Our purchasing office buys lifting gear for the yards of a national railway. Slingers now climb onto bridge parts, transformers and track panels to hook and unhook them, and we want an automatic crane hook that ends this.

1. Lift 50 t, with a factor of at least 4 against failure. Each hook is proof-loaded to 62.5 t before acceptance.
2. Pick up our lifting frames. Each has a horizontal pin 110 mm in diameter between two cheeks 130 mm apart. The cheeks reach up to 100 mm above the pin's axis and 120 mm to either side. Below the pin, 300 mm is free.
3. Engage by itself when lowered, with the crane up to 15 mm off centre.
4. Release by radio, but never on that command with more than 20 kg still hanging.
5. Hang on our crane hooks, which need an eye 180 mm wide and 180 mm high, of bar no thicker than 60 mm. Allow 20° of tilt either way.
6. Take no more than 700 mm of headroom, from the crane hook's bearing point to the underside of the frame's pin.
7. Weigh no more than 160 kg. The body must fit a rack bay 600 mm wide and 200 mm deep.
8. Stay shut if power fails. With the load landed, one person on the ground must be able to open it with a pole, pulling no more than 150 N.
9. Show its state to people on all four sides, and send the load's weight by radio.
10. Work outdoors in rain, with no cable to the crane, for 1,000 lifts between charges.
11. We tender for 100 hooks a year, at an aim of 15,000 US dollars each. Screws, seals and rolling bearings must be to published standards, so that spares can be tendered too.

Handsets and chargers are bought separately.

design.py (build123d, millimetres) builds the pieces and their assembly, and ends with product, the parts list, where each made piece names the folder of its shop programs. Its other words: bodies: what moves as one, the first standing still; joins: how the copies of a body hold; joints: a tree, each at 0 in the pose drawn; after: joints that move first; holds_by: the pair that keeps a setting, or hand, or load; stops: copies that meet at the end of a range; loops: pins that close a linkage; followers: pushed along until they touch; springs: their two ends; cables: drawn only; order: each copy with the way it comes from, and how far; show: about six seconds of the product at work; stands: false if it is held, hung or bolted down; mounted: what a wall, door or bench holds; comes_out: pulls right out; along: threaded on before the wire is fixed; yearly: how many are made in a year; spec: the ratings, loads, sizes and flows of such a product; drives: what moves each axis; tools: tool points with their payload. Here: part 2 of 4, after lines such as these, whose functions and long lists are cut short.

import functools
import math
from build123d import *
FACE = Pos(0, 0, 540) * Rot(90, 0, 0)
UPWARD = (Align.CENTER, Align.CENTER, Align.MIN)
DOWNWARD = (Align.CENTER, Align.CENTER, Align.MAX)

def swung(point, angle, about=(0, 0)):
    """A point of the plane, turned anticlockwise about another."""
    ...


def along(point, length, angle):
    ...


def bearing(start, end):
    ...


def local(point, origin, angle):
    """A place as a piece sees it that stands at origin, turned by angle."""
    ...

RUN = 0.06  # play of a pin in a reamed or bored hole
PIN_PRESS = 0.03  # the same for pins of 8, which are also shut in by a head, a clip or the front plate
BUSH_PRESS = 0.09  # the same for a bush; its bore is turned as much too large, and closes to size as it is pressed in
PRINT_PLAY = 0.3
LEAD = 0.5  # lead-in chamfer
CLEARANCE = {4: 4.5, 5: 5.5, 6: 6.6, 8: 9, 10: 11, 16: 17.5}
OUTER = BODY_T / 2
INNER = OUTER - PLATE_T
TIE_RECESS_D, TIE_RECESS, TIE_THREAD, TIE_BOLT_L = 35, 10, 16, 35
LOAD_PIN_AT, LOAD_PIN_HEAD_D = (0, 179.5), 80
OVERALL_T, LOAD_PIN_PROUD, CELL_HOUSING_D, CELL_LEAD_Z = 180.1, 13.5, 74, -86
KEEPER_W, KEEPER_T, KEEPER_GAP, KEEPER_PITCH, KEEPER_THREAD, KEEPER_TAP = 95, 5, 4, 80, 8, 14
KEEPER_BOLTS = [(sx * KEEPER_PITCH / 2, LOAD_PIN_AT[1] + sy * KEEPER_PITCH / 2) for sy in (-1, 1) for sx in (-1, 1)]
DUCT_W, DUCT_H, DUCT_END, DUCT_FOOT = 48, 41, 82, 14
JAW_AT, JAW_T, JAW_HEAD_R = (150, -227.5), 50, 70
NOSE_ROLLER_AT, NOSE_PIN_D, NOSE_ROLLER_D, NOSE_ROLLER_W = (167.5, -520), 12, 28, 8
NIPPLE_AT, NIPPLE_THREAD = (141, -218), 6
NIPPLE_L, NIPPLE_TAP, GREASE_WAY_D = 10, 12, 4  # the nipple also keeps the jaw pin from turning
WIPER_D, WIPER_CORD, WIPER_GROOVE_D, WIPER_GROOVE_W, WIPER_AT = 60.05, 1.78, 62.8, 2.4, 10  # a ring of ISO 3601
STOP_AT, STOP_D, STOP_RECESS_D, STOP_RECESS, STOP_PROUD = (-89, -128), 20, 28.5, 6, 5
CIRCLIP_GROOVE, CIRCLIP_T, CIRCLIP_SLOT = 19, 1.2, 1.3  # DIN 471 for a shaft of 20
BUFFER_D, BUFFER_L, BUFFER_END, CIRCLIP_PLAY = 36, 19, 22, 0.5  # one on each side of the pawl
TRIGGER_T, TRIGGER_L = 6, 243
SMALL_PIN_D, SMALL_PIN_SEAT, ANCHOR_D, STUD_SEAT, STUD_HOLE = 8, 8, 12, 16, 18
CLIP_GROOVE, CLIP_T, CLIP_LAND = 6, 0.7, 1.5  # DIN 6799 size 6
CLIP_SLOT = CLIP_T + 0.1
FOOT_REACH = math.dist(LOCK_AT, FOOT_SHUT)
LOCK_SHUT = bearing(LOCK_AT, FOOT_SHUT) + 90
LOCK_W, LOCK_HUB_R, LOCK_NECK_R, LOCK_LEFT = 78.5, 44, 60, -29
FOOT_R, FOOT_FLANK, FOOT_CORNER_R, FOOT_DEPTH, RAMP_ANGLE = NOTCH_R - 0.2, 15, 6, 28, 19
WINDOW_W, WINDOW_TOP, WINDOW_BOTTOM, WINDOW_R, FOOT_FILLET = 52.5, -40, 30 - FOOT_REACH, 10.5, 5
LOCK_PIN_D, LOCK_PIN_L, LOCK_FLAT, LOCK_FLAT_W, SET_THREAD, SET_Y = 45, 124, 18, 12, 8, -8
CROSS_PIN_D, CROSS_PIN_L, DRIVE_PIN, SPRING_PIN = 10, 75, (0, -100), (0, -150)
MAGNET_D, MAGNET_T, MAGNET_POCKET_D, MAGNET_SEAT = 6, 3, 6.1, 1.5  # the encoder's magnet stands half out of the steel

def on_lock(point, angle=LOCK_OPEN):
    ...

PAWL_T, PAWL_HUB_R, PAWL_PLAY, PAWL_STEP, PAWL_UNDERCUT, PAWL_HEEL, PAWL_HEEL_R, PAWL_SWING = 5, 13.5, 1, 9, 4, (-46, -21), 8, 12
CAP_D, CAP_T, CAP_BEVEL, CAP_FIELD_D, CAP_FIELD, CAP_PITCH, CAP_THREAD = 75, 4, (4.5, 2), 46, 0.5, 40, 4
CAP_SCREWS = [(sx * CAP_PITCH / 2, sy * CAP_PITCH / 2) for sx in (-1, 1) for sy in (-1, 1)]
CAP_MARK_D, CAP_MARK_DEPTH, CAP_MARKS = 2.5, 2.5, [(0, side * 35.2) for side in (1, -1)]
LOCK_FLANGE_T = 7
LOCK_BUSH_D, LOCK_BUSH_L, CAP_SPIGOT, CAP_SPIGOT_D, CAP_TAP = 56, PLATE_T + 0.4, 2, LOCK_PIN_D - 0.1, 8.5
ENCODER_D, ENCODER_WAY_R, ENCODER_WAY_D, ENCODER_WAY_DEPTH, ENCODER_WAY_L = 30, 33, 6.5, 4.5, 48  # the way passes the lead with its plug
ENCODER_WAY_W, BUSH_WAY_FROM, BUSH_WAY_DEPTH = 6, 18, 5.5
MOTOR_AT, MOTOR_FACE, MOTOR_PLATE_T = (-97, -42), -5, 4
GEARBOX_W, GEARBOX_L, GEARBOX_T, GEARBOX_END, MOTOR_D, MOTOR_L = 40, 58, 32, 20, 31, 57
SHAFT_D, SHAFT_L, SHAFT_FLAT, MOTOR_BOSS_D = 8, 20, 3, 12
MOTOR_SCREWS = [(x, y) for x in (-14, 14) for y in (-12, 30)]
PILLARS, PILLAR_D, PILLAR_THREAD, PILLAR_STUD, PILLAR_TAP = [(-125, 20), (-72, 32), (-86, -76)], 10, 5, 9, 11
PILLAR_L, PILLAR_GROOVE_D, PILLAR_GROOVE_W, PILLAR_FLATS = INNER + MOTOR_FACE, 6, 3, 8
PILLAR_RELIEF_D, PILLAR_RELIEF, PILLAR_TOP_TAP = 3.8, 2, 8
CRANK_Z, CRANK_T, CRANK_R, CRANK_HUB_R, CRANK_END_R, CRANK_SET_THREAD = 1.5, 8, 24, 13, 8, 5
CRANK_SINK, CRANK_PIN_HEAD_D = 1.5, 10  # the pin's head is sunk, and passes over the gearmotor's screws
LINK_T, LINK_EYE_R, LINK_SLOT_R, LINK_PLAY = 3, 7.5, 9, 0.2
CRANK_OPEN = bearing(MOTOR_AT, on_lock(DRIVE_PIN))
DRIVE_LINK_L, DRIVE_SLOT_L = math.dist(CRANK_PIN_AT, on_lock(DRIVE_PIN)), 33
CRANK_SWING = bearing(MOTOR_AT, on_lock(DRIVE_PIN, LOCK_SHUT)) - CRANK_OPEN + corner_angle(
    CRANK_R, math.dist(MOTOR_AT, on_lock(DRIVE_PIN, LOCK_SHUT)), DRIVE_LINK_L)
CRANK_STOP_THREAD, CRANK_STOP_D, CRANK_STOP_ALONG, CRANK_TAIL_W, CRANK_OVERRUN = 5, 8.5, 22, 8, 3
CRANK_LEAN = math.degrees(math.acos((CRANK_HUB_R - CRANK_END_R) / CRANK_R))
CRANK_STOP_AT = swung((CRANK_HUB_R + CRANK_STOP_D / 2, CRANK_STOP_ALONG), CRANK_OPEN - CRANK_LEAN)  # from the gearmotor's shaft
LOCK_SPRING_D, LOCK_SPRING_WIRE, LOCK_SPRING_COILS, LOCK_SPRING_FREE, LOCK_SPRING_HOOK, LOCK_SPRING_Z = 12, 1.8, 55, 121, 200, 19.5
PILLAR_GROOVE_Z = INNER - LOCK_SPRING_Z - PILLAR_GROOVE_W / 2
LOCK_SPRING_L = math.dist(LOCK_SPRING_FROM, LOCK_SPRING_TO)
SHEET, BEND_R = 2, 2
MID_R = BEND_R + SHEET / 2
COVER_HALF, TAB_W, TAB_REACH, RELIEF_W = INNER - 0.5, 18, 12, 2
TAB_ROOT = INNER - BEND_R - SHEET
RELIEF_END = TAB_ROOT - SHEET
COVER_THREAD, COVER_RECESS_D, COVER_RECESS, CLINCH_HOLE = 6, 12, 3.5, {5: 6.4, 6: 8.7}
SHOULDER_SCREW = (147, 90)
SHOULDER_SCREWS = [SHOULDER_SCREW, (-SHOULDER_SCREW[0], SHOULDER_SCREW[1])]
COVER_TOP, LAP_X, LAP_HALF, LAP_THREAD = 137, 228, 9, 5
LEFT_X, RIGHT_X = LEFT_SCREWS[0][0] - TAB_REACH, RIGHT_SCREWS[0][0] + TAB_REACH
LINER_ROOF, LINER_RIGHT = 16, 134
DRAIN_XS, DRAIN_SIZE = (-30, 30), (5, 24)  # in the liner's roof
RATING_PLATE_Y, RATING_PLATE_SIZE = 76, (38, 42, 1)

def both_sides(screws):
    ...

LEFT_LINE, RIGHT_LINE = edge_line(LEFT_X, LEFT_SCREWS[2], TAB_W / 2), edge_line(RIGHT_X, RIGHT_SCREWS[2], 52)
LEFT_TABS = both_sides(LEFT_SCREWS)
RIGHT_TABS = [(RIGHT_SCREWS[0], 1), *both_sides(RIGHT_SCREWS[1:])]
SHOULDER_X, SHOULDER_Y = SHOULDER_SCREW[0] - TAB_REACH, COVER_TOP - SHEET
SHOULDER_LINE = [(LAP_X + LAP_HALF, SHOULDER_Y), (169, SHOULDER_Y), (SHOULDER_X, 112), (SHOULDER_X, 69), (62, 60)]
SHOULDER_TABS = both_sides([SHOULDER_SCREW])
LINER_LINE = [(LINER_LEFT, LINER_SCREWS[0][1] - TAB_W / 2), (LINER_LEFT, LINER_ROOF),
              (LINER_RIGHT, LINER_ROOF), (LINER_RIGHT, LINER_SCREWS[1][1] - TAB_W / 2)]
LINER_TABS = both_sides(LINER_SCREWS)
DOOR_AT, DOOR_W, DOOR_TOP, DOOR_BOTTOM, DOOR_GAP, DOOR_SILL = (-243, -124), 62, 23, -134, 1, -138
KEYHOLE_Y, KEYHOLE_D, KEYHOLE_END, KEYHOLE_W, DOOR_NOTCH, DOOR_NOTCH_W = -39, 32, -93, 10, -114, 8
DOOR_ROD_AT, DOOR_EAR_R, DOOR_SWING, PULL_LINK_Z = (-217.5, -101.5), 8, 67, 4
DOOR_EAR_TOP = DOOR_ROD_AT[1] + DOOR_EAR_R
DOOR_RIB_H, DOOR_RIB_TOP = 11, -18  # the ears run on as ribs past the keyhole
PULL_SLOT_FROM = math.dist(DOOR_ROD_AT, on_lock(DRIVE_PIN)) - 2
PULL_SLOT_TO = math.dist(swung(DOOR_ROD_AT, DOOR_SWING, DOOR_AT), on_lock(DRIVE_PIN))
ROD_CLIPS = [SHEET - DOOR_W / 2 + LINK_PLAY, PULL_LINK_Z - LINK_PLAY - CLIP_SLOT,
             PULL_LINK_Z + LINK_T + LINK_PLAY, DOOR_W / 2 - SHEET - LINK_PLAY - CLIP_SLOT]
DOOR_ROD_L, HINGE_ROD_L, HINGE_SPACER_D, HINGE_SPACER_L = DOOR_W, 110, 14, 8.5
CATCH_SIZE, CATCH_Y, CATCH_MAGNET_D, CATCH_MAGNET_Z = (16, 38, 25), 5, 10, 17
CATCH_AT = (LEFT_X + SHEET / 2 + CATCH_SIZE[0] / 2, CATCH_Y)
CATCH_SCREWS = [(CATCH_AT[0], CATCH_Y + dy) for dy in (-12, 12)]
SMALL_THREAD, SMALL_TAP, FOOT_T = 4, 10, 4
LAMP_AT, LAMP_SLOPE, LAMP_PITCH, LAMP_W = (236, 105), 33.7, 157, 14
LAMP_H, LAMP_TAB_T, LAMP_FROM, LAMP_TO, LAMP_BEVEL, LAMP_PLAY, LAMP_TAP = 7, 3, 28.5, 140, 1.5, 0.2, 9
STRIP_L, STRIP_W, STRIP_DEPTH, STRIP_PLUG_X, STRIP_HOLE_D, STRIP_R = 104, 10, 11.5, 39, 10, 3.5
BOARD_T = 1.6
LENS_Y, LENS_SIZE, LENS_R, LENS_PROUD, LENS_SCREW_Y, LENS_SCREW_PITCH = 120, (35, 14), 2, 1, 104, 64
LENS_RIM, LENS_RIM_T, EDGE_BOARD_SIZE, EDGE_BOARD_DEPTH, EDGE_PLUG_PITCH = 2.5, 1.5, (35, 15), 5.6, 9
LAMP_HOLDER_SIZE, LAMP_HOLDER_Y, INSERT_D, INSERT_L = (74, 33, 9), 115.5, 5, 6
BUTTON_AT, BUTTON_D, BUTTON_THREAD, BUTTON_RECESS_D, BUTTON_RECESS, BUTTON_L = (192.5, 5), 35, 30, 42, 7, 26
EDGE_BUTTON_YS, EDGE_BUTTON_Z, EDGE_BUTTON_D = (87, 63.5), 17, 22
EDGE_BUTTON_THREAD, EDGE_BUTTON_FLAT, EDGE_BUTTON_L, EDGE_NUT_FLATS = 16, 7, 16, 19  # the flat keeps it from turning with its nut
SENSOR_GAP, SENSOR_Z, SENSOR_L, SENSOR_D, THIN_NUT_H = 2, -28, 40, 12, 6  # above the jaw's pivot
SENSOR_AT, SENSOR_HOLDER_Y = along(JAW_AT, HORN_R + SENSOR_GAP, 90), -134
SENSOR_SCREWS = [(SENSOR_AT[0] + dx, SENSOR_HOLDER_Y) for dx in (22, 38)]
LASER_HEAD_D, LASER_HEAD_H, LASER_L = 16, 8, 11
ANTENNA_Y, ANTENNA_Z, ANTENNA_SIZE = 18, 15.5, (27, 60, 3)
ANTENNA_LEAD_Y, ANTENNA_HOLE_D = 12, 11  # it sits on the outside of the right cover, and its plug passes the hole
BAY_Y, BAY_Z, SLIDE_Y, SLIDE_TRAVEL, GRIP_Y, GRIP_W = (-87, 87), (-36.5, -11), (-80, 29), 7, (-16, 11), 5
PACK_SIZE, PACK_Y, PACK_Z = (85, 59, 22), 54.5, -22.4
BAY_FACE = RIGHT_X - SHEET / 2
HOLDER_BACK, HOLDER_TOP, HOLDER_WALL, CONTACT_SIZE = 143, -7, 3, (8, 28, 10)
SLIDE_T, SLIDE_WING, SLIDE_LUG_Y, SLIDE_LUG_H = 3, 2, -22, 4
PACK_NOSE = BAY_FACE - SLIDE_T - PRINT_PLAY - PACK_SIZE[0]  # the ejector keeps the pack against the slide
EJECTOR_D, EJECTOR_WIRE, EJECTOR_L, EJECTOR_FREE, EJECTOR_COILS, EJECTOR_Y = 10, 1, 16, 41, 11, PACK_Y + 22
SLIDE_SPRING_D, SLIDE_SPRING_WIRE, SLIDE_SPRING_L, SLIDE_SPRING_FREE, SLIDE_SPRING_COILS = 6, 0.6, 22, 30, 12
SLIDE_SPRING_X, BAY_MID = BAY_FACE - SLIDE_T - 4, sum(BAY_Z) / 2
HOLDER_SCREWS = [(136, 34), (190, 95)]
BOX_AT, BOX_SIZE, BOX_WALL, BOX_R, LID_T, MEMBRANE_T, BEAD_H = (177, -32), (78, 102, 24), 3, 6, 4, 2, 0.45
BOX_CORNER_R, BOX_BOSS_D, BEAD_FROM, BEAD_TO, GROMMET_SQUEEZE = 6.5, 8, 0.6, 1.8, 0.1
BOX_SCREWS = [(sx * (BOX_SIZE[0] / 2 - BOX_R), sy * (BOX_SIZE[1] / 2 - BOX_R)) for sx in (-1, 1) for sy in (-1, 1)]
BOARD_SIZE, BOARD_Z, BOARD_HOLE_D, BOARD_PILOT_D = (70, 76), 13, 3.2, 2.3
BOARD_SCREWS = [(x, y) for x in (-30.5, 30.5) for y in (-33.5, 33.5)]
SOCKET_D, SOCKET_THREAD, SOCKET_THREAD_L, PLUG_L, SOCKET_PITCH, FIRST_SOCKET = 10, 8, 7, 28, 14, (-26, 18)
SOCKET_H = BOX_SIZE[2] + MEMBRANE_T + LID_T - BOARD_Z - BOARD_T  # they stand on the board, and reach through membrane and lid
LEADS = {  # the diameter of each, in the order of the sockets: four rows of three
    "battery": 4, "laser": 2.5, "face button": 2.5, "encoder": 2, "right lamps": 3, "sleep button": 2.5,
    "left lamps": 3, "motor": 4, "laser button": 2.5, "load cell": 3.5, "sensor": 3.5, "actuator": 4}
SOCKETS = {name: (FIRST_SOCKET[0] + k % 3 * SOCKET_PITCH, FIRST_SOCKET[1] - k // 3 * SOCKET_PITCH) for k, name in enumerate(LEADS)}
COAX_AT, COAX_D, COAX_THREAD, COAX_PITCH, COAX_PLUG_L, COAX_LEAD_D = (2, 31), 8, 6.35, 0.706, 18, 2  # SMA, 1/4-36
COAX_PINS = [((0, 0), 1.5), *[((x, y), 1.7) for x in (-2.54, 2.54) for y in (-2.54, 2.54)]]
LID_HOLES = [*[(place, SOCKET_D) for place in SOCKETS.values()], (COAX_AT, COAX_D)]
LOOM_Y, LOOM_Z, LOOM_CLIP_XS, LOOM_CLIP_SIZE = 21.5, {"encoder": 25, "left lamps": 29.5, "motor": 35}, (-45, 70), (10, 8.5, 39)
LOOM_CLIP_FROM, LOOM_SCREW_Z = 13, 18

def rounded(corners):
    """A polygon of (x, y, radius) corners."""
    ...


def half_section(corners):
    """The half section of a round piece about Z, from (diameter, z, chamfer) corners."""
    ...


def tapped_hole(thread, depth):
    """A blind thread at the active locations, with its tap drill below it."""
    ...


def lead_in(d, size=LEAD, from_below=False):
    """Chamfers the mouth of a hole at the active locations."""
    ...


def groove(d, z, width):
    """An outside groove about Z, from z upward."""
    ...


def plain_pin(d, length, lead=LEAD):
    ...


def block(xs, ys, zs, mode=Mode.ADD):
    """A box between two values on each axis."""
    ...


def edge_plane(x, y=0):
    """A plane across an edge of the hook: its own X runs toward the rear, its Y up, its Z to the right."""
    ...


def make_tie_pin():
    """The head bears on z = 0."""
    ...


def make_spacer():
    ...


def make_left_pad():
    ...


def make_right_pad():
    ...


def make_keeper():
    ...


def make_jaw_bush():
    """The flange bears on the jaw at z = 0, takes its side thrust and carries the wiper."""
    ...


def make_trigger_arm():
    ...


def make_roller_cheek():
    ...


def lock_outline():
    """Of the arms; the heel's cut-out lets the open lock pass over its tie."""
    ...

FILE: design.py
def foot_section():
    """Between the arms, about the crown's centre: ramp, crown, and the flank that lets the jaw's nose pass."""
    ramp_top, far = along((0, 0), FOOT_R, 90 + RAMP_ANGLE), 2 * LOCK_HUB_R
    ramp_end = along(ramp_top, -far, RAMP_ANGLE)
    with BuildSketch() as foot:
        Circle(FOOT_R)
        Polygon(ramp_top, ramp_end, (ramp_end[0], -far), (FOOT_FLANK, -far), (FOOT_FLANK, 0), align=None)
        with Locations((FOOT_FLANK, 0)):
            Rectangle(far, far, align=(Align.MIN, Align.CENTER), mode=Mode.SUBTRACT)
        fillet(foot.vertices().sort_by_distance((FOOT_FLANK, FOOT_R, 0))[0], FOOT_CORNER_R)
    return foot.sketch


def lock_window():
    with BuildSketch(edge_plane(0, (WINDOW_TOP + WINDOW_BOTTOM) / 2)) as window:
        RectangleRounded(WINDOW_W, WINDOW_TOP - WINDOW_BOTTOM, WINDOW_R)
    return window.sketch


def make_lock():
    with BuildPart() as room:  # round the foot
        with BuildSketch(Plane.XY.shift_origin((0, -FOOT_REACH, 0))):
            Rectangle(2 * LOCK_HUB_R + 10, 4 * FOOT_DEPTH)
            add(foot_section(), mode=Mode.SUBTRACT)
        extrude(amount=WINDOW_W / 2, both=True)
        fillet(room.edges().group_by(Axis.Z)[0] + room.edges().group_by(Axis.Z)[-1], FOOT_FILLET)
    with BuildPart() as lock:
        extrude(lock_outline(), LOCK_W / 2, both=True)
        extrude(lock_window(), 2 * LOCK_HUB_R, both=True, mode=Mode.SUBTRACT)
        add(room.part, mode=Mode.SUBTRACT)
        for place, d in (((0, 0), LOCK_PIN_D), (DRIVE_PIN, CROSS_PIN_D), (SPRING_PIN, CROSS_PIN_D)):
            with Locations((*place, LOCK_W / 2)):
                Hole(d / 2)
                lead_in(d)
        with Locations(edge_plane(-LOCK_HUB_R, SET_Y)):
            Hole(SET_THREAD / 2, LOCK_HUB_R)
    return lock.part


def make_spring_pin():
    """Pressed into the lock's arms; the springs hook into its grooves."""
    with BuildPart() as pin:
        revolve(Pos(0, 0, -CROSS_PIN_L / 2) * plain_pin(CROSS_PIN_D + PIN_PRESS, CROSS_PIN_L, 1))
        for side in (1, -1):
            groove(PILLAR_GROOVE_D, side * LOCK_SPRING_Z - PILLAR_GROOVE_W / 2, PILLAR_GROOVE_W)
    return pin.part


def make_pawl():
    """About the stop pin. Its lip lies on the spring pin, and its step is undercut, so that the lock's springs draw it down."""
    (x, y), (heel_x, heel_y) = local(on_lock(SPRING_PIN), STOP_AT, 0), PAWL_HEEL
    lip, shut = y + CROSS_PIN_D / 2, local(on_lock(SPRING_PIN, LOCK_SHUT), STOP_AT, 0)
    step = along((x + CROSS_PIN_D / 2 + PAWL_PLAY, y), CROSS_PIN_D / 2 / math.cos(math.radians(PAWL_UNDERCUT)), 90 - PAWL_UNDERCUT)
    with BuildPart() as pawl:
        with BuildSketch():
            add(rounded([(0, PAWL_HUB_R, 0), (shut[0], shut[1] + 14, 30), (x - 6, lip + 6, 4), (x - 6, lip, 1), (*step, 0.5), (*along(step, -PAWL_STEP, 90 - PAWL_UNDERCUT), 0.5),
                         (shut[0] + 16, shut[1] + 5, 6), (shut[0] + 16, heel_y + 12, 6), (heel_x, heel_y + 5, 0), (heel_x, heel_y - 4, 0), (0, -PAWL_HUB_R, 0)]))
            Circle(PAWL_HUB_R)
            with Locations(PAWL_HEEL):
                Circle(PAWL_HEEL_R)
        extrude(amount=PAWL_T)
        Hole(STOP_D / 2)
    return pawl.part


def make_lock_pin():
    """It turns with the lock, and carries the encoder's magnet in its front end."""
    with BuildPart() as pin:
        revolve(plain_pin(LOCK_PIN_D - RUN, LOCK_PIN_L, 1))
        block((-LOCK_PIN_D, -LOCK_FLAT), (-LOCK_PIN_D, LOCK_PIN_D), ((LOCK_PIN_L - LOCK_FLAT_W) / 2, (LOCK_PIN_L + LOCK_FLAT_W) / 2), Mode.SUBTRACT)
        with Locations((0, 0, LOCK_PIN_L)):
            Hole(MAGNET_POCKET_D / 2, MAGNET_SEAT)
    return pin.part


def make_lock_bush():
    """The flange bears on the plate at z = 0 and carries the round cover."""
    bore, seat = LOCK_PIN_D + BUSH_PRESS, LOCK_BUSH_D + BUSH_PRESS
    with BuildPart() as bush:
        revolve(half_section([(bore, -LOCK_BUSH_L, LEAD), (seat, -LOCK_BUSH_L, LEAD), (seat, 0, 0), (CAP_D, 0, 0), (CAP_D, LOCK_FLANGE_T, LEAD), (bore, LOCK_FLANGE_T, LEAD)]))
        with Locations(*[(*screw, LOCK_FLANGE_T) for screw in CAP_SCREWS]):
            tapped_hole(CAP_THREAD, CAP_TAP)
        with Locations((ENCODER_WAY_R, 0)):
            Hole(ENCODER_WAY_D / 2)
        with BuildSketch(Plane.XY.offset(LOCK_FLANGE_T)):
            SlotCenterPoint(((BUSH_WAY_FROM + ENCODER_WAY_R) / 2, 0), (ENCODER_WAY_R, 0), ENCODER_WAY_W)
        extrude(amount=-BUSH_WAY_DEPTH, mode=Mode.SUBTRACT)
    return bush.part


def make_round_cover():
    with BuildPart() as cover:
        revolve(half_section([(0, -CAP_SPIGOT, 0), (CAP_SPIGOT_D, -CAP_SPIGOT, LEAD), (CAP_SPIGOT_D, 0, 0), (CAP_D, 0, 0), (CAP_D, CAP_T - CAP_BEVEL[1], 0),
                              (CAP_D - 2 * CAP_BEVEL[0], CAP_T, 0), (0, CAP_T, 0)]))
        with Locations((0, 0, CAP_T)):
            Hole(CAP_FIELD_D / 2, CAP_FIELD)
            with Locations(*CAP_SCREWS):
                Hole(CLEARANCE[CAP_THREAD] / 2)
            with Locations(*CAP_MARKS):
                Hole(CAP_MARK_D / 2, CAP_MARK_DEPTH)
    return cover.part


def make_pillar():
    """Its shoulder stands on the rear plate at z = 0; a spring of the lock hooks into the groove."""
    with BuildPart() as pillar:
        revolve(half_section([(0, -PILLAR_STUD, 0), (PILLAR_THREAD, -PILLAR_STUD, 0.6), (PILLAR_THREAD, 0, 0), (PILLAR_D, 0, 0), (PILLAR_D, PILLAR_L, LEAD), (0, PILLAR_L, 0)]))
        groove(PILLAR_RELIEF_D, -PILLAR_RELIEF, PILLAR_RELIEF)
        groove(PILLAR_GROOVE_D, PILLAR_GROOVE_Z, PILLAR_GROOVE_W)
        with Locations((0, 0, PILLAR_L)):
            tapped_hole(PILLAR_THREAD, PILLAR_TOP_TAP)
        for side in (1, -1):  # flats for a spanner
            block((side * PILLAR_FLATS / 2, side * PILLAR_D), (-PILLAR_D, PILLAR_D), (0, PILLAR_FLATS), Mode.SUBTRACT)
    return pillar.part


def make_motor_plate():
    """About the gearmotor's shaft."""
    left, right, low = [local(pillar, MOTOR_AT, 0) for pillar in PILLARS]
    half, rim = GEARBOX_W / 2, 8
    with BuildPart() as plate:
        with BuildSketch():
            add(rounded([(-half, -GEARBOX_END, 6), (low[0] - rim, low[1] - rim, 6), (half, low[1] - rim, 6), (half, right[1] - rim - 4, 3), (right[0] + rim, right[1] - rim - 4, 4),
                         (right[0] + rim, right[1] + rim, 6), (left[0] - rim, right[1] + rim, 12), (left[0] - rim, left[1] - rim, 6), (-half, left[1] - 3 * rim, 10)]))
            SlotCenterPoint((-half, CRANK_STOP_AT[1]), CRANK_STOP_AT, 2 * rim)
            Circle(MOTOR_BOSS_D / 2 + 0.1, mode=Mode.SUBTRACT)
            with Locations(*MOTOR_SCREWS):
                Circle(CLEARANCE[SMALL_THREAD] / 2, mode=Mode.SUBTRACT)
            with Locations(left, right, low):
                Circle(CLEARANCE[PILLAR_THREAD] / 2, mode=Mode.SUBTRACT)
        extrude(amount=MOTOR_PLATE_T)
        with Locations(CRANK_STOP_AT):
            Hole(CRANK_STOP_THREAD / 2)
    return plate.part


def make_gearmotor():
    """The output shaft stands on the origin of the mounting face."""
    with BuildPart() as motor:
        with BuildSketch(), Locations((0, GEARBOX_L / 2 - GEARBOX_END)):
            RectangleRounded(GEARBOX_W, GEARBOX_L, 4)
        extrude(amount=-GEARBOX_T)
        Cylinder(MOTOR_BOSS_D / 2, 2, align=UPWARD)
        with BuildSketch(Plane((0, GEARBOX_L - GEARBOX_END, -GEARBOX_T / 2), z_dir=(0, 1, 0))):
            Circle(MOTOR_D / 2)
        extrude(amount=MOTOR_L)
        Hole(SHAFT_D / 2 + 0.03, 20)
        with Locations(*MOTOR_SCREWS):
            Hole(SMALL_THREAD / 2, 9)
    return motor.part


def make_gearmotor_shaft():
    with BuildPart() as shaft:
        with Locations((0, 0, -19.9)):
            Cylinder(SHAFT_D / 2 - 0.01, SHAFT_L + 19.9, align=UPWARD)
        block((-SHAFT_D, -SHAFT_FLAT), (-SHAFT_D, SHAFT_D), (5, SHAFT_L), Mode.SUBTRACT)
    return shaft.part


def make_crank():
    """Its set screw bears on the flat of the gearmotor's shaft."""
    lean, stop = CRANK_LEAN, swung(CRANK_STOP_AT, -CRANK_OPEN - CRANK_SWING - CRANK_OVERRUN)
    aside = math.asin((CRANK_STOP_D + CRANK_TAIL_W) / 2 / math.hypot(*stop))
    tail = along((0, 0), math.hypot(*stop) * math.cos(aside), bearing((0, 0), stop) - math.degrees(aside))
    with BuildPart() as crank:
        with BuildSketch():
            Polygon(along((0, 0), CRANK_HUB_R, -lean), along((CRANK_R, 0), CRANK_END_R, -lean), along((CRANK_R, 0), CRANK_END_R, lean), along((0, 0), CRANK_HUB_R, lean), align=None)
            Circle(CRANK_HUB_R)
            with Locations((CRANK_R, 0)):
                Circle(CRANK_END_R)
            SlotCenterPoint(Vector(tail) / 2, tail, CRANK_TAIL_W)
        extrude(amount=CRANK_T)
        Hole(SHAFT_D / 2)
        with Locations((CRANK_R, 0)):
            Hole(SMALL_PIN_D / 2)
            lead_in(SMALL_PIN_D, CRANK_SINK, from_below=True)
        with Locations(Plane((-CRANK_HUB_R, 0, CRANK_T / 2), z_dir=(-1, 0, 0))):
            Hole(CRANK_SET_THREAD / 2, CRANK_HUB_R)
    return crank.part


CRANK_CLIP = CRANK_T + LINK_T + 2 * LINK_PLAY


def make_crank_pin():
    """Pressed through the crank from behind, until its head is flush on z = 0."""
    seat, top = SMALL_PIN_D + PIN_PRESS, CRANK_CLIP + CLIP_SLOT + CLIP_LAND
    land, neck = [CRANK_SINK - (d - SMALL_PIN_D) / 2 for d in (CRANK_PIN_HEAD_D, seat)]
    with BuildPart() as pin:
        revolve(half_section([(0, 0, 0), (CRANK_PIN_HEAD_D, 0, land / 2), (CRANK_PIN_HEAD_D, land, 0), (seat, neck, 0), (seat, CRANK_T - 0.5, 0),
                              (SMALL_PIN_D - RUN, CRANK_T, 0), (SMALL_PIN_D - RUN, top, LEAD), (0, top, 0)]))
        groove(CLIP_GROOVE, CRANK_CLIP, CLIP_SLOT)
    return pin.part

def slotted_link(slot_from, slot_to):
    """An eye on the origin and a slot along X for the lock's drive pin; the slot lets motor and door work each on its own."""
    lean = math.degrees(math.acos((LINK_EYE_R - LINK_SLOT_R) / slot_from))
    with BuildPart() as link:
        with BuildSketch():
            Polygon(along((0, 0), LINK_EYE_R, -lean), along((slot_from, 0), LINK_SLOT_R, -lean), along((slot_from, 0), LINK_SLOT_R, lean), along((0, 0), LINK_EYE_R, lean), align=None)
            Circle(LINK_EYE_R)
            with Locations(((slot_from + slot_to) / 2, 0)):
                SlotCenterToCenter(slot_to - slot_from, 2 * LINK_SLOT_R)
                SlotCenterToCenter(slot_to - slot_from - 0.3, CROSS_PIN_D + 0.3, mode=Mode.SUBTRACT)
        extrude(amount=LINK_T)
        Hole(SMALL_PIN_D / 2)
    return link.part


def make_drive_link():
    return slotted_link(DRIVE_LINK_L, DRIVE_LINK_L + DRIVE_SLOT_L)


def make_pull_link():
    return slotted_link(PULL_SLOT_FROM, PULL_SLOT_TO)


def make_lock_spring():
    outer, wire = LOCK_SPRING_D / 2, LOCK_SPRING_WIRE
    hook_r = outer - wire / 2
    with BuildPart() as spring:
        with BuildSketch(Plane.XY.offset(LOCK_SPRING_D)):
            Circle(outer)
            Circle(outer - wire, mode=Mode.SUBTRACT)
        extrude(amount=LOCK_SPRING_L - 2 * LOCK_SPRING_D)
        for centre, inward in ((outer, 1), (LOCK_SPRING_L - outer, -1)):
            root = centre + inward * (outer + 1)
            with BuildLine(Plane.XZ) as hook:
                stem = Line((-hook_r, root), (-hook_r, centre))
                JernArc(stem @ 1, stem % 1, hook_r, inward * LOCK_SPRING_HOOK)
            with BuildSketch(Plane.XY.offset(root)):
                with Locations((-hook_r, 0)):
                    Circle(wire / 2 - 0.01)
            sweep(path=hook.wire())
    return spring.part


# ================================================================ folded covers

def folded_section(line):
    """The section of a sheet that follows a middle line."""
    headings = [bearing(a, b) for a, b in zip(line, line[1:])]
    turns = [0, *[(b - a + 180) % 360 - 180 for a, b in zip(headings, headings[1:])], 0]
    faces = [[(*along(point, side * SHEET / 2 / math.cos(math.radians(turn / 2)), heading + turn / 2 + 90), turn and MID_R - side * math.copysign(SHEET / 2, turn))
              for point, heading, turn in zip(line, [headings[0], *headings], turns)] for side in (1, -1)]
    return rounded(faces[0] + faces[1][::-1])


def tab_place(line, screw):
    """The stretch of the line that a screw's tab stands on, the distance along it, and the reach to its left."""
    places = [(k, *local(screw, a, bearing(a, b)), math.dist(a, b)) for k, (a, b) in enumerate(zip(line, line[1:]))]
    return min((place[:3] for place in places if 0 < place[1] < place[3]), key=lambda place: abs(place[2]))


def folded_cover(line, tabs):
    """Adds the web and its tabs to the active part."""
    extrude(folded_section(line), COVER_HALF, both=True)
    for screw, side in tabs:
        k, distance, reach = tab_place(line, screw)
        heading = bearing(line[k], line[k + 1])
        root, toward = along(line[k], distance, heading), Vector(along((0, 0), math.copysign(1, reach), heading + 90))
        # Across the tab: X toward its screw, Y toward its plate
        across = Plane(root, x_dir=toward, z_dir=toward.cross(Vector(0, 0, side)))
        with BuildSketch(Plane(root, x_dir=(0, 0, side), z_dir=toward)) as relief:
            with Locations((INNER, 0)):
                Rectangle(2 * (INNER - TAB_ROOT), TAB_W + RELIEF_W)
            with Locations(*[(INNER, edge * (TAB_W + RELIEF_W) / 2) for edge in (-1, 1)]):
                SlotOverall(2 * (INNER - RELIEF_END), RELIEF_W)
        extrude(relief.sketch, SHEET, both=True, mode=Mode.SUBTRACT)
        extrude(across * folded_section([(0, RELIEF_END), (0, INNER - SHEET / 2), (abs(reach), INNER - SHEET / 2)]), TAB_W / 2, both=True)
        with Locations((*screw, side * (INNER - SHEET / 2))):
            Cylinder(TAB_W / 2, SHEET)
            Hole(CLINCH_HOLE[COVER_THREAD] / 2, SHEET)


def lamp_openings():
    """In an edge cover: X toward the rear, Y up."""
    with BuildSketch() as openings:
        with Locations((0, LENS_Y)):
            RectangleRounded(LENS_SIZE[0] + 2 * LAMP_PLAY, LENS_SIZE[1] + 2 * LAMP_PLAY, LENS_R)
        with Locations((-LENS_SCREW_PITCH / 2, LENS_SCREW_Y), (LENS_SCREW_PITCH / 2, LENS_SCREW_Y)):
            Circle(CLEARANCE[SMALL_THREAD] / 2)
    return openings.sketch


def level_plane(x, y):
    return Plane((x, y, 0), x_dir=(1, 0, 0), z_dir=(0, 1, 0))


def make_left_cover():
    with BuildPart() as cover:
        folded_cover(LEFT_LINE, LEFT_TABS)
        with BuildSketch(edge_plane(LEFT_X)):
            add(lamp_openings())
            with Locations((0, (DOOR_TOP + DOOR_GAP + DOOR_SILL) / 2)):
                RectangleRounded(DOOR_W + 2 * DOOR_GAP, DOOR_TOP + DOOR_GAP - DOOR_SILL, 2)
        extrude(amount=SHEET, both=True, mode=Mode.SUBTRACT)
        with Locations(level_plane(-LAP_X, COVER_TOP)):
            Hole(CLEARANCE[LAP_THREAD] / 2, SHEET)
    return cover.part


def make_rating_plate():
    with BuildPart() as plate:
        with BuildSketch():
            RectangleRounded(*RATING_PLATE_SIZE[:2], 2)
        extrude(amount=RATING_PLATE_SIZE[2])
    return plate.part


def edge_button_stem(play=0):
    with BuildSketch() as stem:
        Circle(EDGE_BUTTON_THREAD / 2 + play)
        Rectangle(2 * (EDGE_BUTTON_FLAT + play), EDGE_BUTTON_D, mode=Mode.INTERSECT)
    return stem.sketch


def make_right_cover():
    with BuildPart() as cover:
        folded_cover(RIGHT_LINE, RIGHT_TABS)
        with BuildSketch(edge_plane(RIGHT_X)):
            add(lamp_openings())
            with Locations((-BAY_MID, sum(BAY_Y) / 2)):
                Rectangle(BAY_Z[1] - BAY_Z[0], BAY_Y[1] - BAY_Y[0])
            with Locations(*[(-EDGE_BUTTON_Z, y) for y in EDGE_BUTTON_YS]):
                add(edge_button_stem(0.15))
            with Locations((-ANTENNA_Z, ANTENNA_LEAD_Y)):
                Circle(ANTENNA_HOLE_D / 2)
        extrude(amount=SHEET, both=True, mode=Mode.SUBTRACT)
        with Locations(level_plane(LAP_X, COVER_TOP)):
            Hole(CLEARANCE[LAP_THREAD] / 2, SHEET)
    return cover.part


def make_shoulder_cover():
    with BuildPart() as cover:
        folded_cover(SHOULDER_LINE, SHOULDER_TABS)
        with Locations(level_plane(LAP_X, SHOULDER_Y)):
            Hole(CLINCH_HOLE[LAP_THREAD] / 2, SHEET)
    return cover.part


def make_slot_liner():
    with BuildPart() as liner:
        folded_cover(LINER_LINE, LINER_TABS)
        with BuildSketch(level_plane(0, LINER_ROOF)):
            Circle(SENSOR_D / 2 + 0.15)
            with Locations(*[(x, 0) for x in DRAIN_XS]):
                SlotOverall(DRAIN_SIZE[1], DRAIN_SIZE[0], rotation=90)
        extrude(amount=SHEET, both=True, mode=Mode.SUBTRACT)
        with Locations(*[Pos(0, 0, LOOM_SCREW_Z) * level_plane(x, LINER_ROOF).location for x in LOOM_CLIP_XS]):
            Hole(BOARD_HOLE_D / 2, SHEET)
    return liner.part


def door_face():
    """X toward the rear, Y up: the keyhole takes the ball of a pole."""
    with BuildSketch() as face:
        half, root = DOOR_W / 2, DOOR_W / 2 - BEND_R - SHEET
        add(rounded([(-root, DOOR_BOTTOM, 0), (root, DOOR_BOTTOM, 0), (root, DOOR_RIB_TOP, 0), (half, DOOR_RIB_TOP, 0), (half, DOOR_TOP, 2),
                     (-half, DOOR_TOP, 2), (-half, DOOR_RIB_TOP, 0), (-root, DOOR_RIB_TOP, 0)]))
        with Locations((-half, DOOR_RIB_TOP + RELIEF_W / 2), (half, DOOR_RIB_TOP + RELIEF_W / 2)):
            SlotOverall(2 * (half - root + SHEET), RELIEF_W, mode=Mode.SUBTRACT)
        with Locations((0, KEYHOLE_Y)):
            Circle(KEYHOLE_D / 2, mode=Mode.SUBTRACT)
        with Locations((0, (KEYHOLE_Y + KEYHOLE_END) / 2)):
            SlotOverall(KEYHOLE_Y - KEYHOLE_END, KEYHOLE_W, rotation=90, mode=Mode.SUBTRACT)
        with Locations((0, DOOR_BOTTOM)):
            SlotOverall(2 * (DOOR_NOTCH - DOOR_BOTTOM), DOOR_NOTCH_W, rotation=90, mode=Mode.SUBTRACT)
    return face.sketch


def door_ear():
    """From the end of its bend inward, with the holes of hinge and rod."""
    root, rib, reach = LEFT_X + MID_R, LEFT_X + DOOR_RIB_H, DOOR_ROD_AT[0] + DOOR_EAR_R
    with BuildSketch() as ear:
        add(rounded([(root, DOOR_BOTTOM, 0), (DOOR_AT[0] + DOOR_EAR_R, DOOR_BOTTOM, 6), (reach, DOOR_ROD_AT[1] - DOOR_EAR_R / 2, 7), (reach, DOOR_EAR_TOP, 7),
                     (rib, DOOR_EAR_TOP, 5), (rib, DOOR_RIB_TOP, 3), (root, DOOR_RIB_TOP, 0)]))
        with Locations(DOOR_AT, DOOR_ROD_AT):
            Circle(SMALL_PIN_D / 2 + 0.1, mode=Mode.SUBTRACT)
    return ear.sketch


def make_override_door():
    mid = (DOOR_W - SHEET) / 2
    with BuildPart() as door:
        extrude(edge_plane(LEFT_X) * door_face(), SHEET / 2, both=True)
        for side in (1, -1):
            bend = Plane((LEFT_X, DOOR_BOTTOM, 0), x_dir=(1, 0, 0), z_dir=(0, -side, 0)) * folded_section([(0, mid - MID_R - 1), (0, mid), (MID_R + 1, mid)])
            extrude(bend, DOOR_RIB_TOP - DOOR_BOTTOM, dir=(0, 1, 0))
            extrude(Pos(0, 0, side * mid) * door_ear(), SHEET / 2, both=True)
    return door.part


def make_hinge_spacer():
    return tube(SMALL_PIN_D + 2 * PRINT_PLAY, HINGE_SPACER_D, HINGE_SPACER_L)


def make_door_rod():
    with BuildPart() as rod:
        revolve(plain_pin(SMALL_PIN_D - RUN, DOOR_ROD_L))
        for z in ROD_CLIPS:
            groove(CLIP_GROOVE, z + DOOR_ROD_L / 2, CLIP_SLOT)
    return rod.part


def make_door_catch():
    """Stands on the rear plate; the door shuts on its magnet."""
    with BuildPart() as catch:
        Box(*CATCH_SIZE, align=UPWARD)
        with Locations(*[(*local(screw, CATCH_AT, 0), CATCH_SIZE[2]) for screw in CATCH_SCREWS]):
            CounterBoreHole(CLEARANCE[SMALL_THREAD] / 2, 4, CATCH_SIZE[2] - FOOT_T)
        with Locations(Pos(0, 0, CATCH_MAGNET_Z) * edge_plane(-CATCH_SIZE[0] / 2).location):
            Hole(CATCH_MAGNET_D / 2 + 0.1, MAGNET_T)
    return catch.part


DUCT_FOOT_Y = (KEEPER_BOLTS[0][1] - DUCT_FOOT / 2, KEEPER_BOLTS[0][1] + DUCT_FOOT / 2)


def make_cable_duct():
    """Over the load pin's lead; z = 0 is the plate's face, and the feet stand on the lower keeper."""
    wall, roof, foot, (step, top) = (DUCT_W - SHEET) / 2, DUCT_H - SHEET / 2, KEEPER_T + SHEET / 2, DUCT_FOOT_Y
    start, inside = DUCT_END + BEND_R + SHEET + RELIEF_W, wall - MID_R
    with BuildPart() as duct:
        extrude(Plane.XZ.offset(-start) * folded_section([(-wall, 0.5), (-wall, roof), (wall, roof), (wall, 0.5)]), step - RELIEF_W - start, dir=(0, 1, 0))
        extrude(Plane.XZ.offset(RELIEF_W - step) * folded_section([(-wall, foot + MID_R + 1), (-wall, roof), (wall, roof), (wall, foot + MID_R + 1)]), RELIEF_W, dir=(0, 1, 0))
        extrude(Plane.XZ.offset(-step) * folded_section([(-KEEPER_W / 2, foot), (-wall, foot), (-wall, roof), (wall, roof), (wall, foot), (KEEPER_W / 2, foot)]), top - step, dir=(0, 1, 0))
        extrude(Plane.YZ * folded_section([(DUCT_END + SHEET / 2, 0.5), (DUCT_END + SHEET / 2, roof), (start + 1, roof)]), inside, both=True)
        with Locations((*LOAD_PIN_AT, roof)):
            Cylinder(CELL_HOUSING_D / 2 + 0.5, 2 * SHEET, mode=Mode.SUBTRACT)
        with Locations(*[(*bolt, foot) for bolt in KEEPER_BOLTS[:2]]):
            Hole(CLEARANCE[KEEPER_THREAD] / 2, SHEET)
    return duct.part


# ================================================================ lamps and electrics

def make_lamp_bar():
    with BuildPart() as bar:
        with BuildSketch(), Locations((LAMP_PITCH / 2, 0)):
            SlotCenterToCenter(LAMP_PITCH, LAMP_W)
        extrude(amount=LAMP_TAB_T)
        block((LAMP_FROM, LAMP_TO), (-LAMP_W / 2, LAMP_W / 2), (0, LAMP_H))
        chamfer(bar.edges().group_by(Axis.Z)[-1].filter_by(Axis.Y), LAMP_BEVEL)
        with Locations((0, 0), (LAMP_PITCH, 0)):
            Hole(CLEARANCE[SMALL_THREAD] / 2)
    return bar.part


def make_edge_lens():
    """Its rim bears on the inside of the cover at z = 0."""
    with BuildPart() as lens:
        with BuildSketch():
            RectangleRounded(LENS_SIZE[0] + 2 * LENS_RIM, LENS_SIZE[1] + 2 * LENS_RIM, LENS_R)
        extrude(amount=-LENS_RIM_T)
        with BuildSketch():
            RectangleRounded(*LENS_SIZE, LENS_R)
        extrude(amount=SHEET + LENS_PROUD)
        chamfer(lens.edges().group_by(Axis.Z)[-1], LENS_PROUD)
    return lens.part


def make_lamp_holder():
    """Its face bears on the inside of the cover at z = 0; the lamp lies on the origin."""
    with BuildPart() as holder:
        with BuildSketch(), Locations((0, LAMP_HOLDER_Y - LENS_Y)):
            RectangleRounded(*LAMP_HOLDER_SIZE[:2], 3)
        extrude(amount=-LAMP_HOLDER_SIZE[2])
        for (width, height), more, depth in ((LENS_SIZE, LENS_RIM + PRINT_PLAY, LENS_RIM_T), (EDGE_BOARD_SIZE, PRINT_PLAY, EDGE_BOARD_DEPTH), (EDGE_BOARD_SIZE, -2, LAMP_HOLDER_SIZE[2])):
            Box(width + 2 * more, height + 2 * more, depth, align=DOWNWARD, mode=Mode.SUBTRACT)
        with Locations(*[(side * LENS_SCREW_PITCH / 2, LENS_SCREW_Y - LENS_Y) for side in (-1, 1)]):
            Hole(INSERT_D / 2)
    return holder.part


def bare_board(size, holes=()):
    with BuildPart() as board:
        with BuildSketch():
            Rectangle(*size)
            if holes:
                with Locations(*holes):
                    Circle(BOARD_HOLE_D / 2, mode=Mode.SUBTRACT)
        extrude(amount=BOARD_T)
    return board.part


def make_lamp_strip():
    return bare_board((STRIP_L, STRIP_W))


def make_edge_lamp_board():
    return bare_board(EDGE_BOARD_SIZE)


def make_control_board():
    with BuildPart() as board:
        add(bare_board(BOARD_SIZE, BOARD_SCREWS))
        for place, d in COAX_PINS:
            with Locations(Pos(COAX_AT) * Pos(place)):
                Hole(d / 2)
    return board.part


def make_encoder_board():
    with BuildPart() as board:
        Cylinder(ENCODER_D / 2, BOARD_T, align=UPWARD)
    return board.part


def box_room(more=0):
    with BuildSketch() as room:
        Rectangle(BOX_SIZE[0] - 2 * (BOX_WALL - more), BOX_SIZE[1] - 2 * (BOX_WALL - more))
        for x, y in BOX_SCREWS:
            with Locations((x + math.copysign(BOX_R, x), y + math.copysign(BOX_R, y))):
                side = 2 * (BOX_R + BOX_CORNER_R - more)
                RectangleRounded(side, side, BOX_CORNER_R - more, mode=Mode.SUBTRACT)
    return room.sketch


def make_control_box():
    length, width, height = BOX_SIZE
    with BuildPart() as box:
        with BuildSketch():
            RectangleRounded(length, width, BOX_R)
        extrude(amount=height)
        extrude(Pos(0, 0, BOX_WALL) * box_room(), height, mode=Mode.SUBTRACT)
        with BuildSketch(Plane.XY.offset(height)):  # a bead that bites into the membrane, and leaves the screws outside
            add(box_room(BEAD_TO))
            add(box_room(BEAD_FROM), mode=Mode.SUBTRACT)
        extrude(amount=BEAD_H)
        with Locations(*[(*screw, height) for screw in BOX_SCREWS]):  # the lid seats on these
            Cylinder(BOX_BOSS_D / 2, MEMBRANE_T, align=UPWARD)
        with Locations(*BOARD_SCREWS):
            Cylinder(3.5, BOARD_Z, align=UPWARD)
            with Locations((0, 0, BOARD_Z)):
                Hole(BOARD_PILOT_D / 2, BOARD_Z - 1.5)
        with Locations(*BOX_SCREWS):
            Hole(CLEARANCE[SMALL_THREAD] / 2)
    return box.part


def box_top(screw_d):
    with BuildSketch() as top:
        RectangleRounded(*BOX_SIZE[:2], BOX_R)
        with Locations(*BOX_SCREWS):
            Circle(screw_d / 2, mode=Mode.SUBTRACT)
    return top.sketch


def make_membrane():
    """Gasket of the box, and seal round each socket."""
    with BuildPart() as membrane:
        extrude(box_top(BOX_BOSS_D + 2 * PRINT_PLAY), MEMBRANE_T)
        for place, d in LID_HOLES:
            with Locations(place):
                Hole(d * (1 - GROMMET_SQUEEZE) / 2)
    return membrane.part


def make_box_lid():
    """Of steel, so that it stays flat on the bead between its four screws; it steadies the sockets."""
    with BuildPart() as lid:
        extrude(box_top(CLEARANCE[SMALL_THREAD]), LID_T)
        for place, d in LID_HOLES:
            with Locations(place):
                Hole(d / 2 + PRINT_PLAY)
    return lid.part


def socket(d, thread):
    """Soldered to the board on z = 0."""
    top = SOCKET_H + SOCKET_THREAD_L
    with BuildPart() as part:
        revolve(half_section([(0, 0, 0), (d, 0, 0), (d, SOCKET_H, LEAD), (thread, SOCKET_H, 0), (thread, top, LEAD), (0, top, 0)]))
    return part.part


def plug(d, thread, length):
    """Its nut bears on the socket at z = 0."""
    with BuildPart() as part:
        revolve(half_section([(0, 0, 0), (d, 0, LEAD), (d, 0.7 * length, 0), (0.6 * d, length, 0), (0, length, 0)]))
        Hole(thread / 2, SOCKET_THREAD_L + 1)
    return part.part


def make_sensor_holder():
    """Stands on the rear plate; the sensor's axis is Y through the origin."""
    foot, reach = -INNER - SENSOR_Z, [x - SENSOR_AT[0] for x, _ in SENSOR_SCREWS]
    with BuildPart() as holder:
        block((-SENSOR_D, reach[0] - 6), (-FOOT_T / 2, FOOT_T / 2), (foot, SENSOR_D))
        block((SENSOR_D, reach[0] - 6), (-8, 8), (foot, SENSOR_D))
        block((SENSOR_D, reach[1] + 6), (-8, 8), (foot, foot + FOOT_T))
        with Locations(level_plane(0, 0)):
            Hole(SENSOR_D / 2 + PRINT_PLAY)
        with Locations(*[(x, 0) for x in reach]):
            Hole(CLEARANCE[SMALL_THREAD] / 2)
    return holder.part


def make_battery_holder():
    (_, height, thickness), play, wall = PACK_SIZE, PRINT_PLAY, HOLDER_WALL
    low, high, track = PACK_Y - height / 2 - play, PACK_Y + height / 2 + play, BAY_FACE - SLIDE_T - 2 * play
    spring_floor = SLIDE_LUG_Y - SLIDE_SPRING_L
    with BuildPart() as holder:
        block((HOLDER_BACK, BAY_FACE), (low - wall, high + wall), (-INNER, HOLDER_TOP))
        block((track - wall, BAY_FACE), (BAY_Y[0] - wall, low), (-INNER, HOLDER_TOP))
        block((SLIDE_SPRING_X - 6, BAY_FACE), (spring_floor - wall, low), (-INNER, HOLDER_TOP))
        with BuildSketch(Plane.XY.offset(-INNER)):
            for screw, angle in zip(HOLDER_SCREWS, (0, -90)):
                SlotCenterPoint(along(screw, 6, angle), screw, 12)
        extrude(amount=FOOT_T)
        with Locations(*[(*screw, -INNER) for screw in HOLDER_SCREWS]):
            Hole(CLEARANCE[SMALL_THREAD] / 2, FOOT_T)
        # Pocket of the pack; the contacts sit at its end, and their lead leaves toward the front
        block((PACK_NOSE, BAY_FACE), (low, high), (PACK_Z - thickness / 2 - play, PACK_Z + thickness / 2 + play), Mode.SUBTRACT)
        block((PACK_NOSE - CONTACT_SIZE[0], PACK_NOSE), (PACK_Y - CONTACT_SIZE[1] / 2 - 0.1, PACK_Y + CONTACT_SIZE[1] / 2 + 0.1),
              (PACK_Z - CONTACT_SIZE[2] / 2 - 0.1, PACK_Z + CONTACT_SIZE[2] / 2 + 0.1), Mode.SUBTRACT)
        block((PACK_NOSE - CONTACT_SIZE[0], PACK_NOSE), (PACK_Y - 4, PACK_Y + 4), (PACK_Z, HOLDER_TOP), Mode.SUBTRACT)
        block((PACK_NOSE, PACK_NOSE + 8), (low - wall, low), (PACK_Z - 3, PACK_Z + 3), Mode.SUBTRACT)  # drain
        # Pocket of the ejector, whose end coil is pushed over a peg
        with Locations(Pos(0, 0, PACK_Z) * edge_plane(PACK_NOSE - EJECTOR_L, EJECTOR_Y).location):
            Cylinder(EJECTOR_D / 2 + 2.5, EJECTOR_L, align=UPWARD)
            Cylinder(EJECTOR_D / 2 + 2.5, 2.5, align=DOWNWARD)
            Cylinder(EJECTOR_D / 2 + 0.5, EJECTOR_L, align=UPWARD, mode=Mode.SUBTRACT)
            Cylinder(EJECTOR_D / 2 - EJECTOR_WIRE, 3, align=UPWARD)
        # Track of the slide, and the room of its spring
        block((track, BAY_FACE), (SLIDE_Y[0] - SLIDE_TRAVEL, SLIDE_Y[1]), (BAY_Z[0] - SLIDE_WING, BAY_Z[1] + SLIDE_WING), Mode.SUBTRACT)
        block((SLIDE_SPRING_X - 3.5, BAY_FACE), (spring_floor, SLIDE_LUG_Y + SLIDE_LUG_H + 1), (BAY_MID - 3.5, BAY_MID + 3.5), Mode.SUBTRACT)
        # Room for the shoulder cover's tab
        with Locations((*SHOULDER_SCREW, -INNER)):
            Hole(TAB_W / 2 + 6, 6.5)
    return holder.part


def make_battery_slide():
    play = PRINT_PLAY
    back, front = BAY_FACE - SLIDE_T - play, BAY_FACE - play
    with BuildPart() as slide:
        block((back, front), SLIDE_Y, (BAY_Z[0] - SLIDE_WING + play, BAY_Z[1] + SLIDE_WING - play))
        block((front, BAY_FACE + SHEET), SLIDE_Y, (BAY_Z[0] + 2 * play, BAY_Z[1] - 2 * play))
        block((SLIDE_SPRING_X - 3, back), (SLIDE_LUG_Y, SLIDE_LUG_Y + SLIDE_LUG_H), (BAY_MID - 3.5 + play, BAY_MID + 3.5 - play))
        block((back, BAY_FACE + SHEET), GRIP_Y, (BAY_MID - GRIP_W / 2, BAY_MID + GRIP_W / 2), Mode.SUBTRACT)
    return slide.part


def make_slide_spring():
    return tube(SLIDE_SPRING_D - 2 * SLIDE_SPRING_WIRE, SLIDE_SPRING_D, SLIDE_SPRING_L)


def make_ejector_spring():
    return tube(EJECTOR_D - 2 * EJECTOR_WIRE, EJECTOR_D, EJECTOR_L)


def make_battery():
    """Its contact face lies on x = 0; the outer end has the gauge and a grip."""
    with BuildPart() as pack:
        with BuildSketch(edge_plane(0)):
            RectangleRounded(PACK_SIZE[2], PACK_SIZE[1], 2)
        extrude(amount=PACK_SIZE[0])
        block((PACK_SIZE[0] - 0.5, PACK_SIZE[0]), (17, 22), (-7, 7), Mode.SUBTRACT)
        block((PACK_SIZE[0] - 3, PACK_SIZE[0]), (-8, 2), (-7, 7), Mode.SUBTRACT)
    return pack.part


def make_battery_contacts():
    with BuildPart() as contacts:
        Box(*CONTACT_SIZE, align=(Align.MAX, Align.CENTER, Align.CENTER))
    return contacts.part


def make_loom_clip():
    """Stands on the liner's roof at y = 0, and holds the three cables that cross to the left leg."""
    width, height, end = LOOM_CLIP_SIZE
    with BuildPart() as clip:
        block((-width / 2, width / 2), (0, height), (LOOM_CLIP_FROM, end))
        for name, z in LOOM_Z.items():
            d = LEADS[name] + 0.4
            block((-width / 2, width / 2), (0, LOOM_Y - LINER_ROOF - SHEET / 2 + d / 2), (z - d / 2, z + d / 2), Mode.SUBTRACT)
        with Locations(Pos(0, 0, LOOM_SCREW_Z) * level_plane(0, 0).location):
            Hole(BOARD_PILOT_D / 2)
    return clip.part


def make_antenna():
    with BuildPart() as antenna:
        with BuildSketch():
            RectangleRounded(*ANTENNA_SIZE[:2], 2)
        extrude(amount=ANTENNA_SIZE[2])
    return antenna.part


def panel_part(head_d, head_h, thread, length, bevel):
    """A button or lamp whose head bears on its panel at z = 0."""
    with BuildPart() as part:
        revolve(half_section([(0, -length, 0), (thread, -length, LEAD), (thread, 0, 0), (head_d, 0, 0), (head_d, head_h, bevel), (0, head_h, 0)]))
    return part.part


def make_face_button():
    return panel_part(BUTTON_D, 5, BUTTON_THREAD, BUTTON_L, 2)


def make_edge_button():
    with BuildPart() as button:
        add(panel_part(EDGE_BUTTON_D, 2.5, EDGE_BUTTON_THREAD, EDGE_BUTTON_L, 1))
        for side in (1, -1):
            block((side * EDGE_BUTTON_FLAT, side * EDGE_BUTTON_D), (-EDGE_BUTTON_D, EDGE_BUTTON_D), (-EDGE_BUTTON_L, 0), Mode.SUBTRACT)
    return button.part


def make_laser():
    return panel_part(LASER_HEAD_D, LASER_HEAD_H, SENSOR_D, LASER_L, LEAD)


# ================================================================ standard parts

BUTTON_HEADS = {4: (7.6, 2.2, 2.5), 5: (9.5, 2.75, 3), 6: (10.5, 3.3, 4), 8: (14, 4.4, 5), 10: (17.5, 5.5, 6)}  # ISO 7380: across, high, key


def shank(d, length):
    return half_section([(0, -length, 0), (d, -length, min(0.6, 0.12 * d)), (d, 0, 0), (0, 0, 0)])


def key_socket(key, z, depth):
    with BuildSketch(Plane.XY.offset(z)) as socket:
        RegularPolygon(key / 2, 6, major_radius=False)
    extrude(socket.sketch, -depth, mode=Mode.SUBTRACT)


def hexagon(flats, height):
    """A nut's or bolt head's body on z = 0, with its corners chamfered."""
    with BuildSketch() as section:
        RegularPolygon(flats / 2, 6, major_radius=False)
    extrude(section.sketch, height)
    drop = 0.06 * flats
    revolve(half_section([(0, 0, 0), (0.98 * flats, 0, 0), (1.16 * flats, drop, 0), (1.16 * flats, height - drop, 0), (0.98 * flats, height, 0), (0, height, 0)]), mode=Mode.INTERSECT)


def hex_bolt(d, length, flats, head):
    with BuildPart() as bolt:
        hexagon(flats, head)
        revolve(shank(d, length))
    return bolt.part


def hex_nut(d, flats, height):
    with BuildPart() as nut:
        hexagon(flats, height)
        Hole(d / 2)
    return nut.part


@functools.cache
def button_screw(d, length):
    across, high, key = BUTTON_HEADS[d]
    with BuildPart() as screw:
        with BuildSketch(Plane.XZ):
            with BuildLine():
                Polyline((0.2 * across, high), (0, high), (0, 0), (across / 2, 0), (across / 2, 0.15 * high))
                RadiusArc((across / 2, 0.15 * high), (0.2 * across, high), -0.55 * across)
            make_face()
        revolve()
        revolve(shank(d, length))
        key_socket(key, high, 0.6 * high)
    return screw.part


def cap_screw(d, length, across, high, key):
    with BuildPart() as screw:
        revolve(half_section([(0, 0, 0), (across, 0, 0), (across, high, 0.1 * d), (0, high, 0)]))
        revolve(shank(d, length))
        key_socket(key, high, 0.55 * high)
    return screw.part

def set_screw(d, length):
    with BuildPart() as screw:
        revolve(shank(d, length))
        key_socket(d / 2, 0, 0.4 * length)
    return screw.part


def tube(bore, d, length):
    with BuildPart() as ring:
        Cylinder(d / 2, length, align=UPWARD)
        Hole(bore / 2)
    return ring.part


def pin(d, length, lead):
    with BuildPart() as solid:
        revolve(plain_pin(d, length, lead))
    return solid.part


def clinch_nut(d, across, high):
    with BuildPart() as nut:
        Cylinder(across / 2, high, align=UPWARD)
        Cylinder(CLINCH_HOLE[d] / 2, 0.9, align=DOWNWARD)
        Hole(d / 2)
    return nut.part


def make_insert():
    with BuildPart() as insert:
        Cylinder(INSERT_D / 2, INSERT_L, align=DOWNWARD)
        Hole(SMALL_THREAD / 2)
    return insert.part


def make_e_clip():
    """Open toward +X."""
    with BuildPart() as clip:
        with BuildSketch():
            Circle(CLIP_GROOVE)
            Circle(CLIP_GROOVE / 2, mode=Mode.SUBTRACT)
            Polygon((0, -2.6), (2, -2.6), (7, -3.2), (7, 3.2), (2, 2.6), (0, 2.6), align=None, mode=Mode.SUBTRACT)
        extrude(amount=CLIP_T)
    return clip.part


def make_circlip():
    with BuildPart() as clip:
        with BuildSketch():
            with Locations((-0.4, 0)):
                Circle(11.6)
            with Locations((11, 0)):
                RectangleRounded(5, 9, 1)
            Circle(CIRCLIP_GROOVE / 2, mode=Mode.SUBTRACT)
            with Locations((11, 0)):
                Rectangle(8, 1, mode=Mode.SUBTRACT)
            with Locations((11.6, -2.5), (11.6, 2.5)):
                Circle(1, mode=Mode.SUBTRACT)
        extrude(amount=CIRCLIP_T)
    return clip.part


def make_wiper():
    with BuildPart() as ring:
        Torus((WIPER_D + WIPER_CORD) / 2, WIPER_CORD / 2)
    return ring.part


def make_grease_nipple():
    """Of the flush kind; its head bears on z = 0."""
    with BuildPart() as nipple:
        revolve(half_section([(0, 0, 0), (10, 0, 0), (10, COVER_RECESS, LEAD), (7, COVER_RECESS, 0), (2, 1.5, 0), (0, 1.5, 0)]))
        revolve(shank(NIPPLE_THREAD, NIPPLE_L))
    return nipple.part


# ================================================================ assembly

def at(place, z=0, turn=0):
    return FACE * Pos(*place, z) * Rot(0, 0, turn)


def outward(place, z, side, turn=0):
    """At z from the middle plane, with its Z pointing out of the front (side 1) or the rear (side -1)."""
    return at(place, side * z, turn) * Rot(0, 90 - side * 90, 0)


def on_edge(x, y, z=0, side=1):
    """With its Z pointing to the right (side 1) or to the left (side -1)."""
    return at((x, y), z) * Rot(0, side * 90, 0)


def upright(x, y, z=0, side=1):
    """With its Z pointing up (side 1) or down (side -1)."""
    return at((x, y), z) * Rot(-side * 90, 0, 0)


SIDES = (1, -1)
EDGES = ((-1, LEFT_X), (1, RIGHT_X))
CLINCHED = [*LEFT_TABS, *RIGHT_TABS, *LINER_TABS, *SHOULDER_TABS, *both_sides(SHOULDER_SCREWS[1:])]
ARM_Z, ENCODER_Z = JAW_T / 2 + TRIGGER_T, OUTER + LOCK_FLANGE_T - CAP_SPIGOT
LID_Z = BOX_SIZE[2] + MEMBRANE_T - INNER
BOARD_TOP, LID_TOP = BOARD_Z + BOARD_T - INNER, LID_Z + LID_T

if __name__ == "__main__":
    tie_pin, spacer, tie_bolt = make_tie_pin(), make_spacer(), hex_bolt(TIE_THREAD, TIE_BOLT_L, 24, 10)
    left_pad, right_pad, keeper, keeper_bolt = make_left_pad(), make_right_pad(), make_keeper(), hex_bolt(KEEPER_THREAD, 16, 13, 5.3)
    circlip, e_clip, jaw_bush, wiper = make_circlip(), make_e_clip(), make_jaw_bush(), make_wiper()
    trigger_arm, cheek, shim = make_trigger_arm(), make_roller_cheek(), tube(NOSE_PIN_D, 17, 1)
    lock_bush, round_cover, lock_spring, pillar = make_lock_bush(), make_round_cover(), make_lock_spring(), make_pillar()
    buffer, thin_nut, hinge_spacer = tube(STOP_D - 0.4, BUFFER_D, BUFFER_L), hex_nut(SENSOR_D, 18, THIN_NUT_H), make_hinge_spacer()
    shoulder_cover, tab_nut, lap_nut = make_shoulder_cover(), clinch_nut(COVER_THREAD, 11, 4), clinch_nut(LAP_THREAD, 8.7, 2)
    lamp_bar, lamp_strip, lens, edge_board, lamp_holder = make_lamp_bar(), make_lamp_strip(), make_edge_lens(), make_edge_lamp_board(), make_lamp_holder()
    insert, edge_button, edge_nut, loom_clip = make_insert(), make_edge_button(), hex_nut(EDGE_BUTTON_THREAD, EDGE_NUT_FLATS, 3), make_loom_clip()
    m8_socket, m8_plug, (supply, *sockets) = socket(SOCKET_D, SOCKET_THREAD), plug(SOCKET_D, SOCKET_THREAD, PLUG_L), SOCKETS.values()
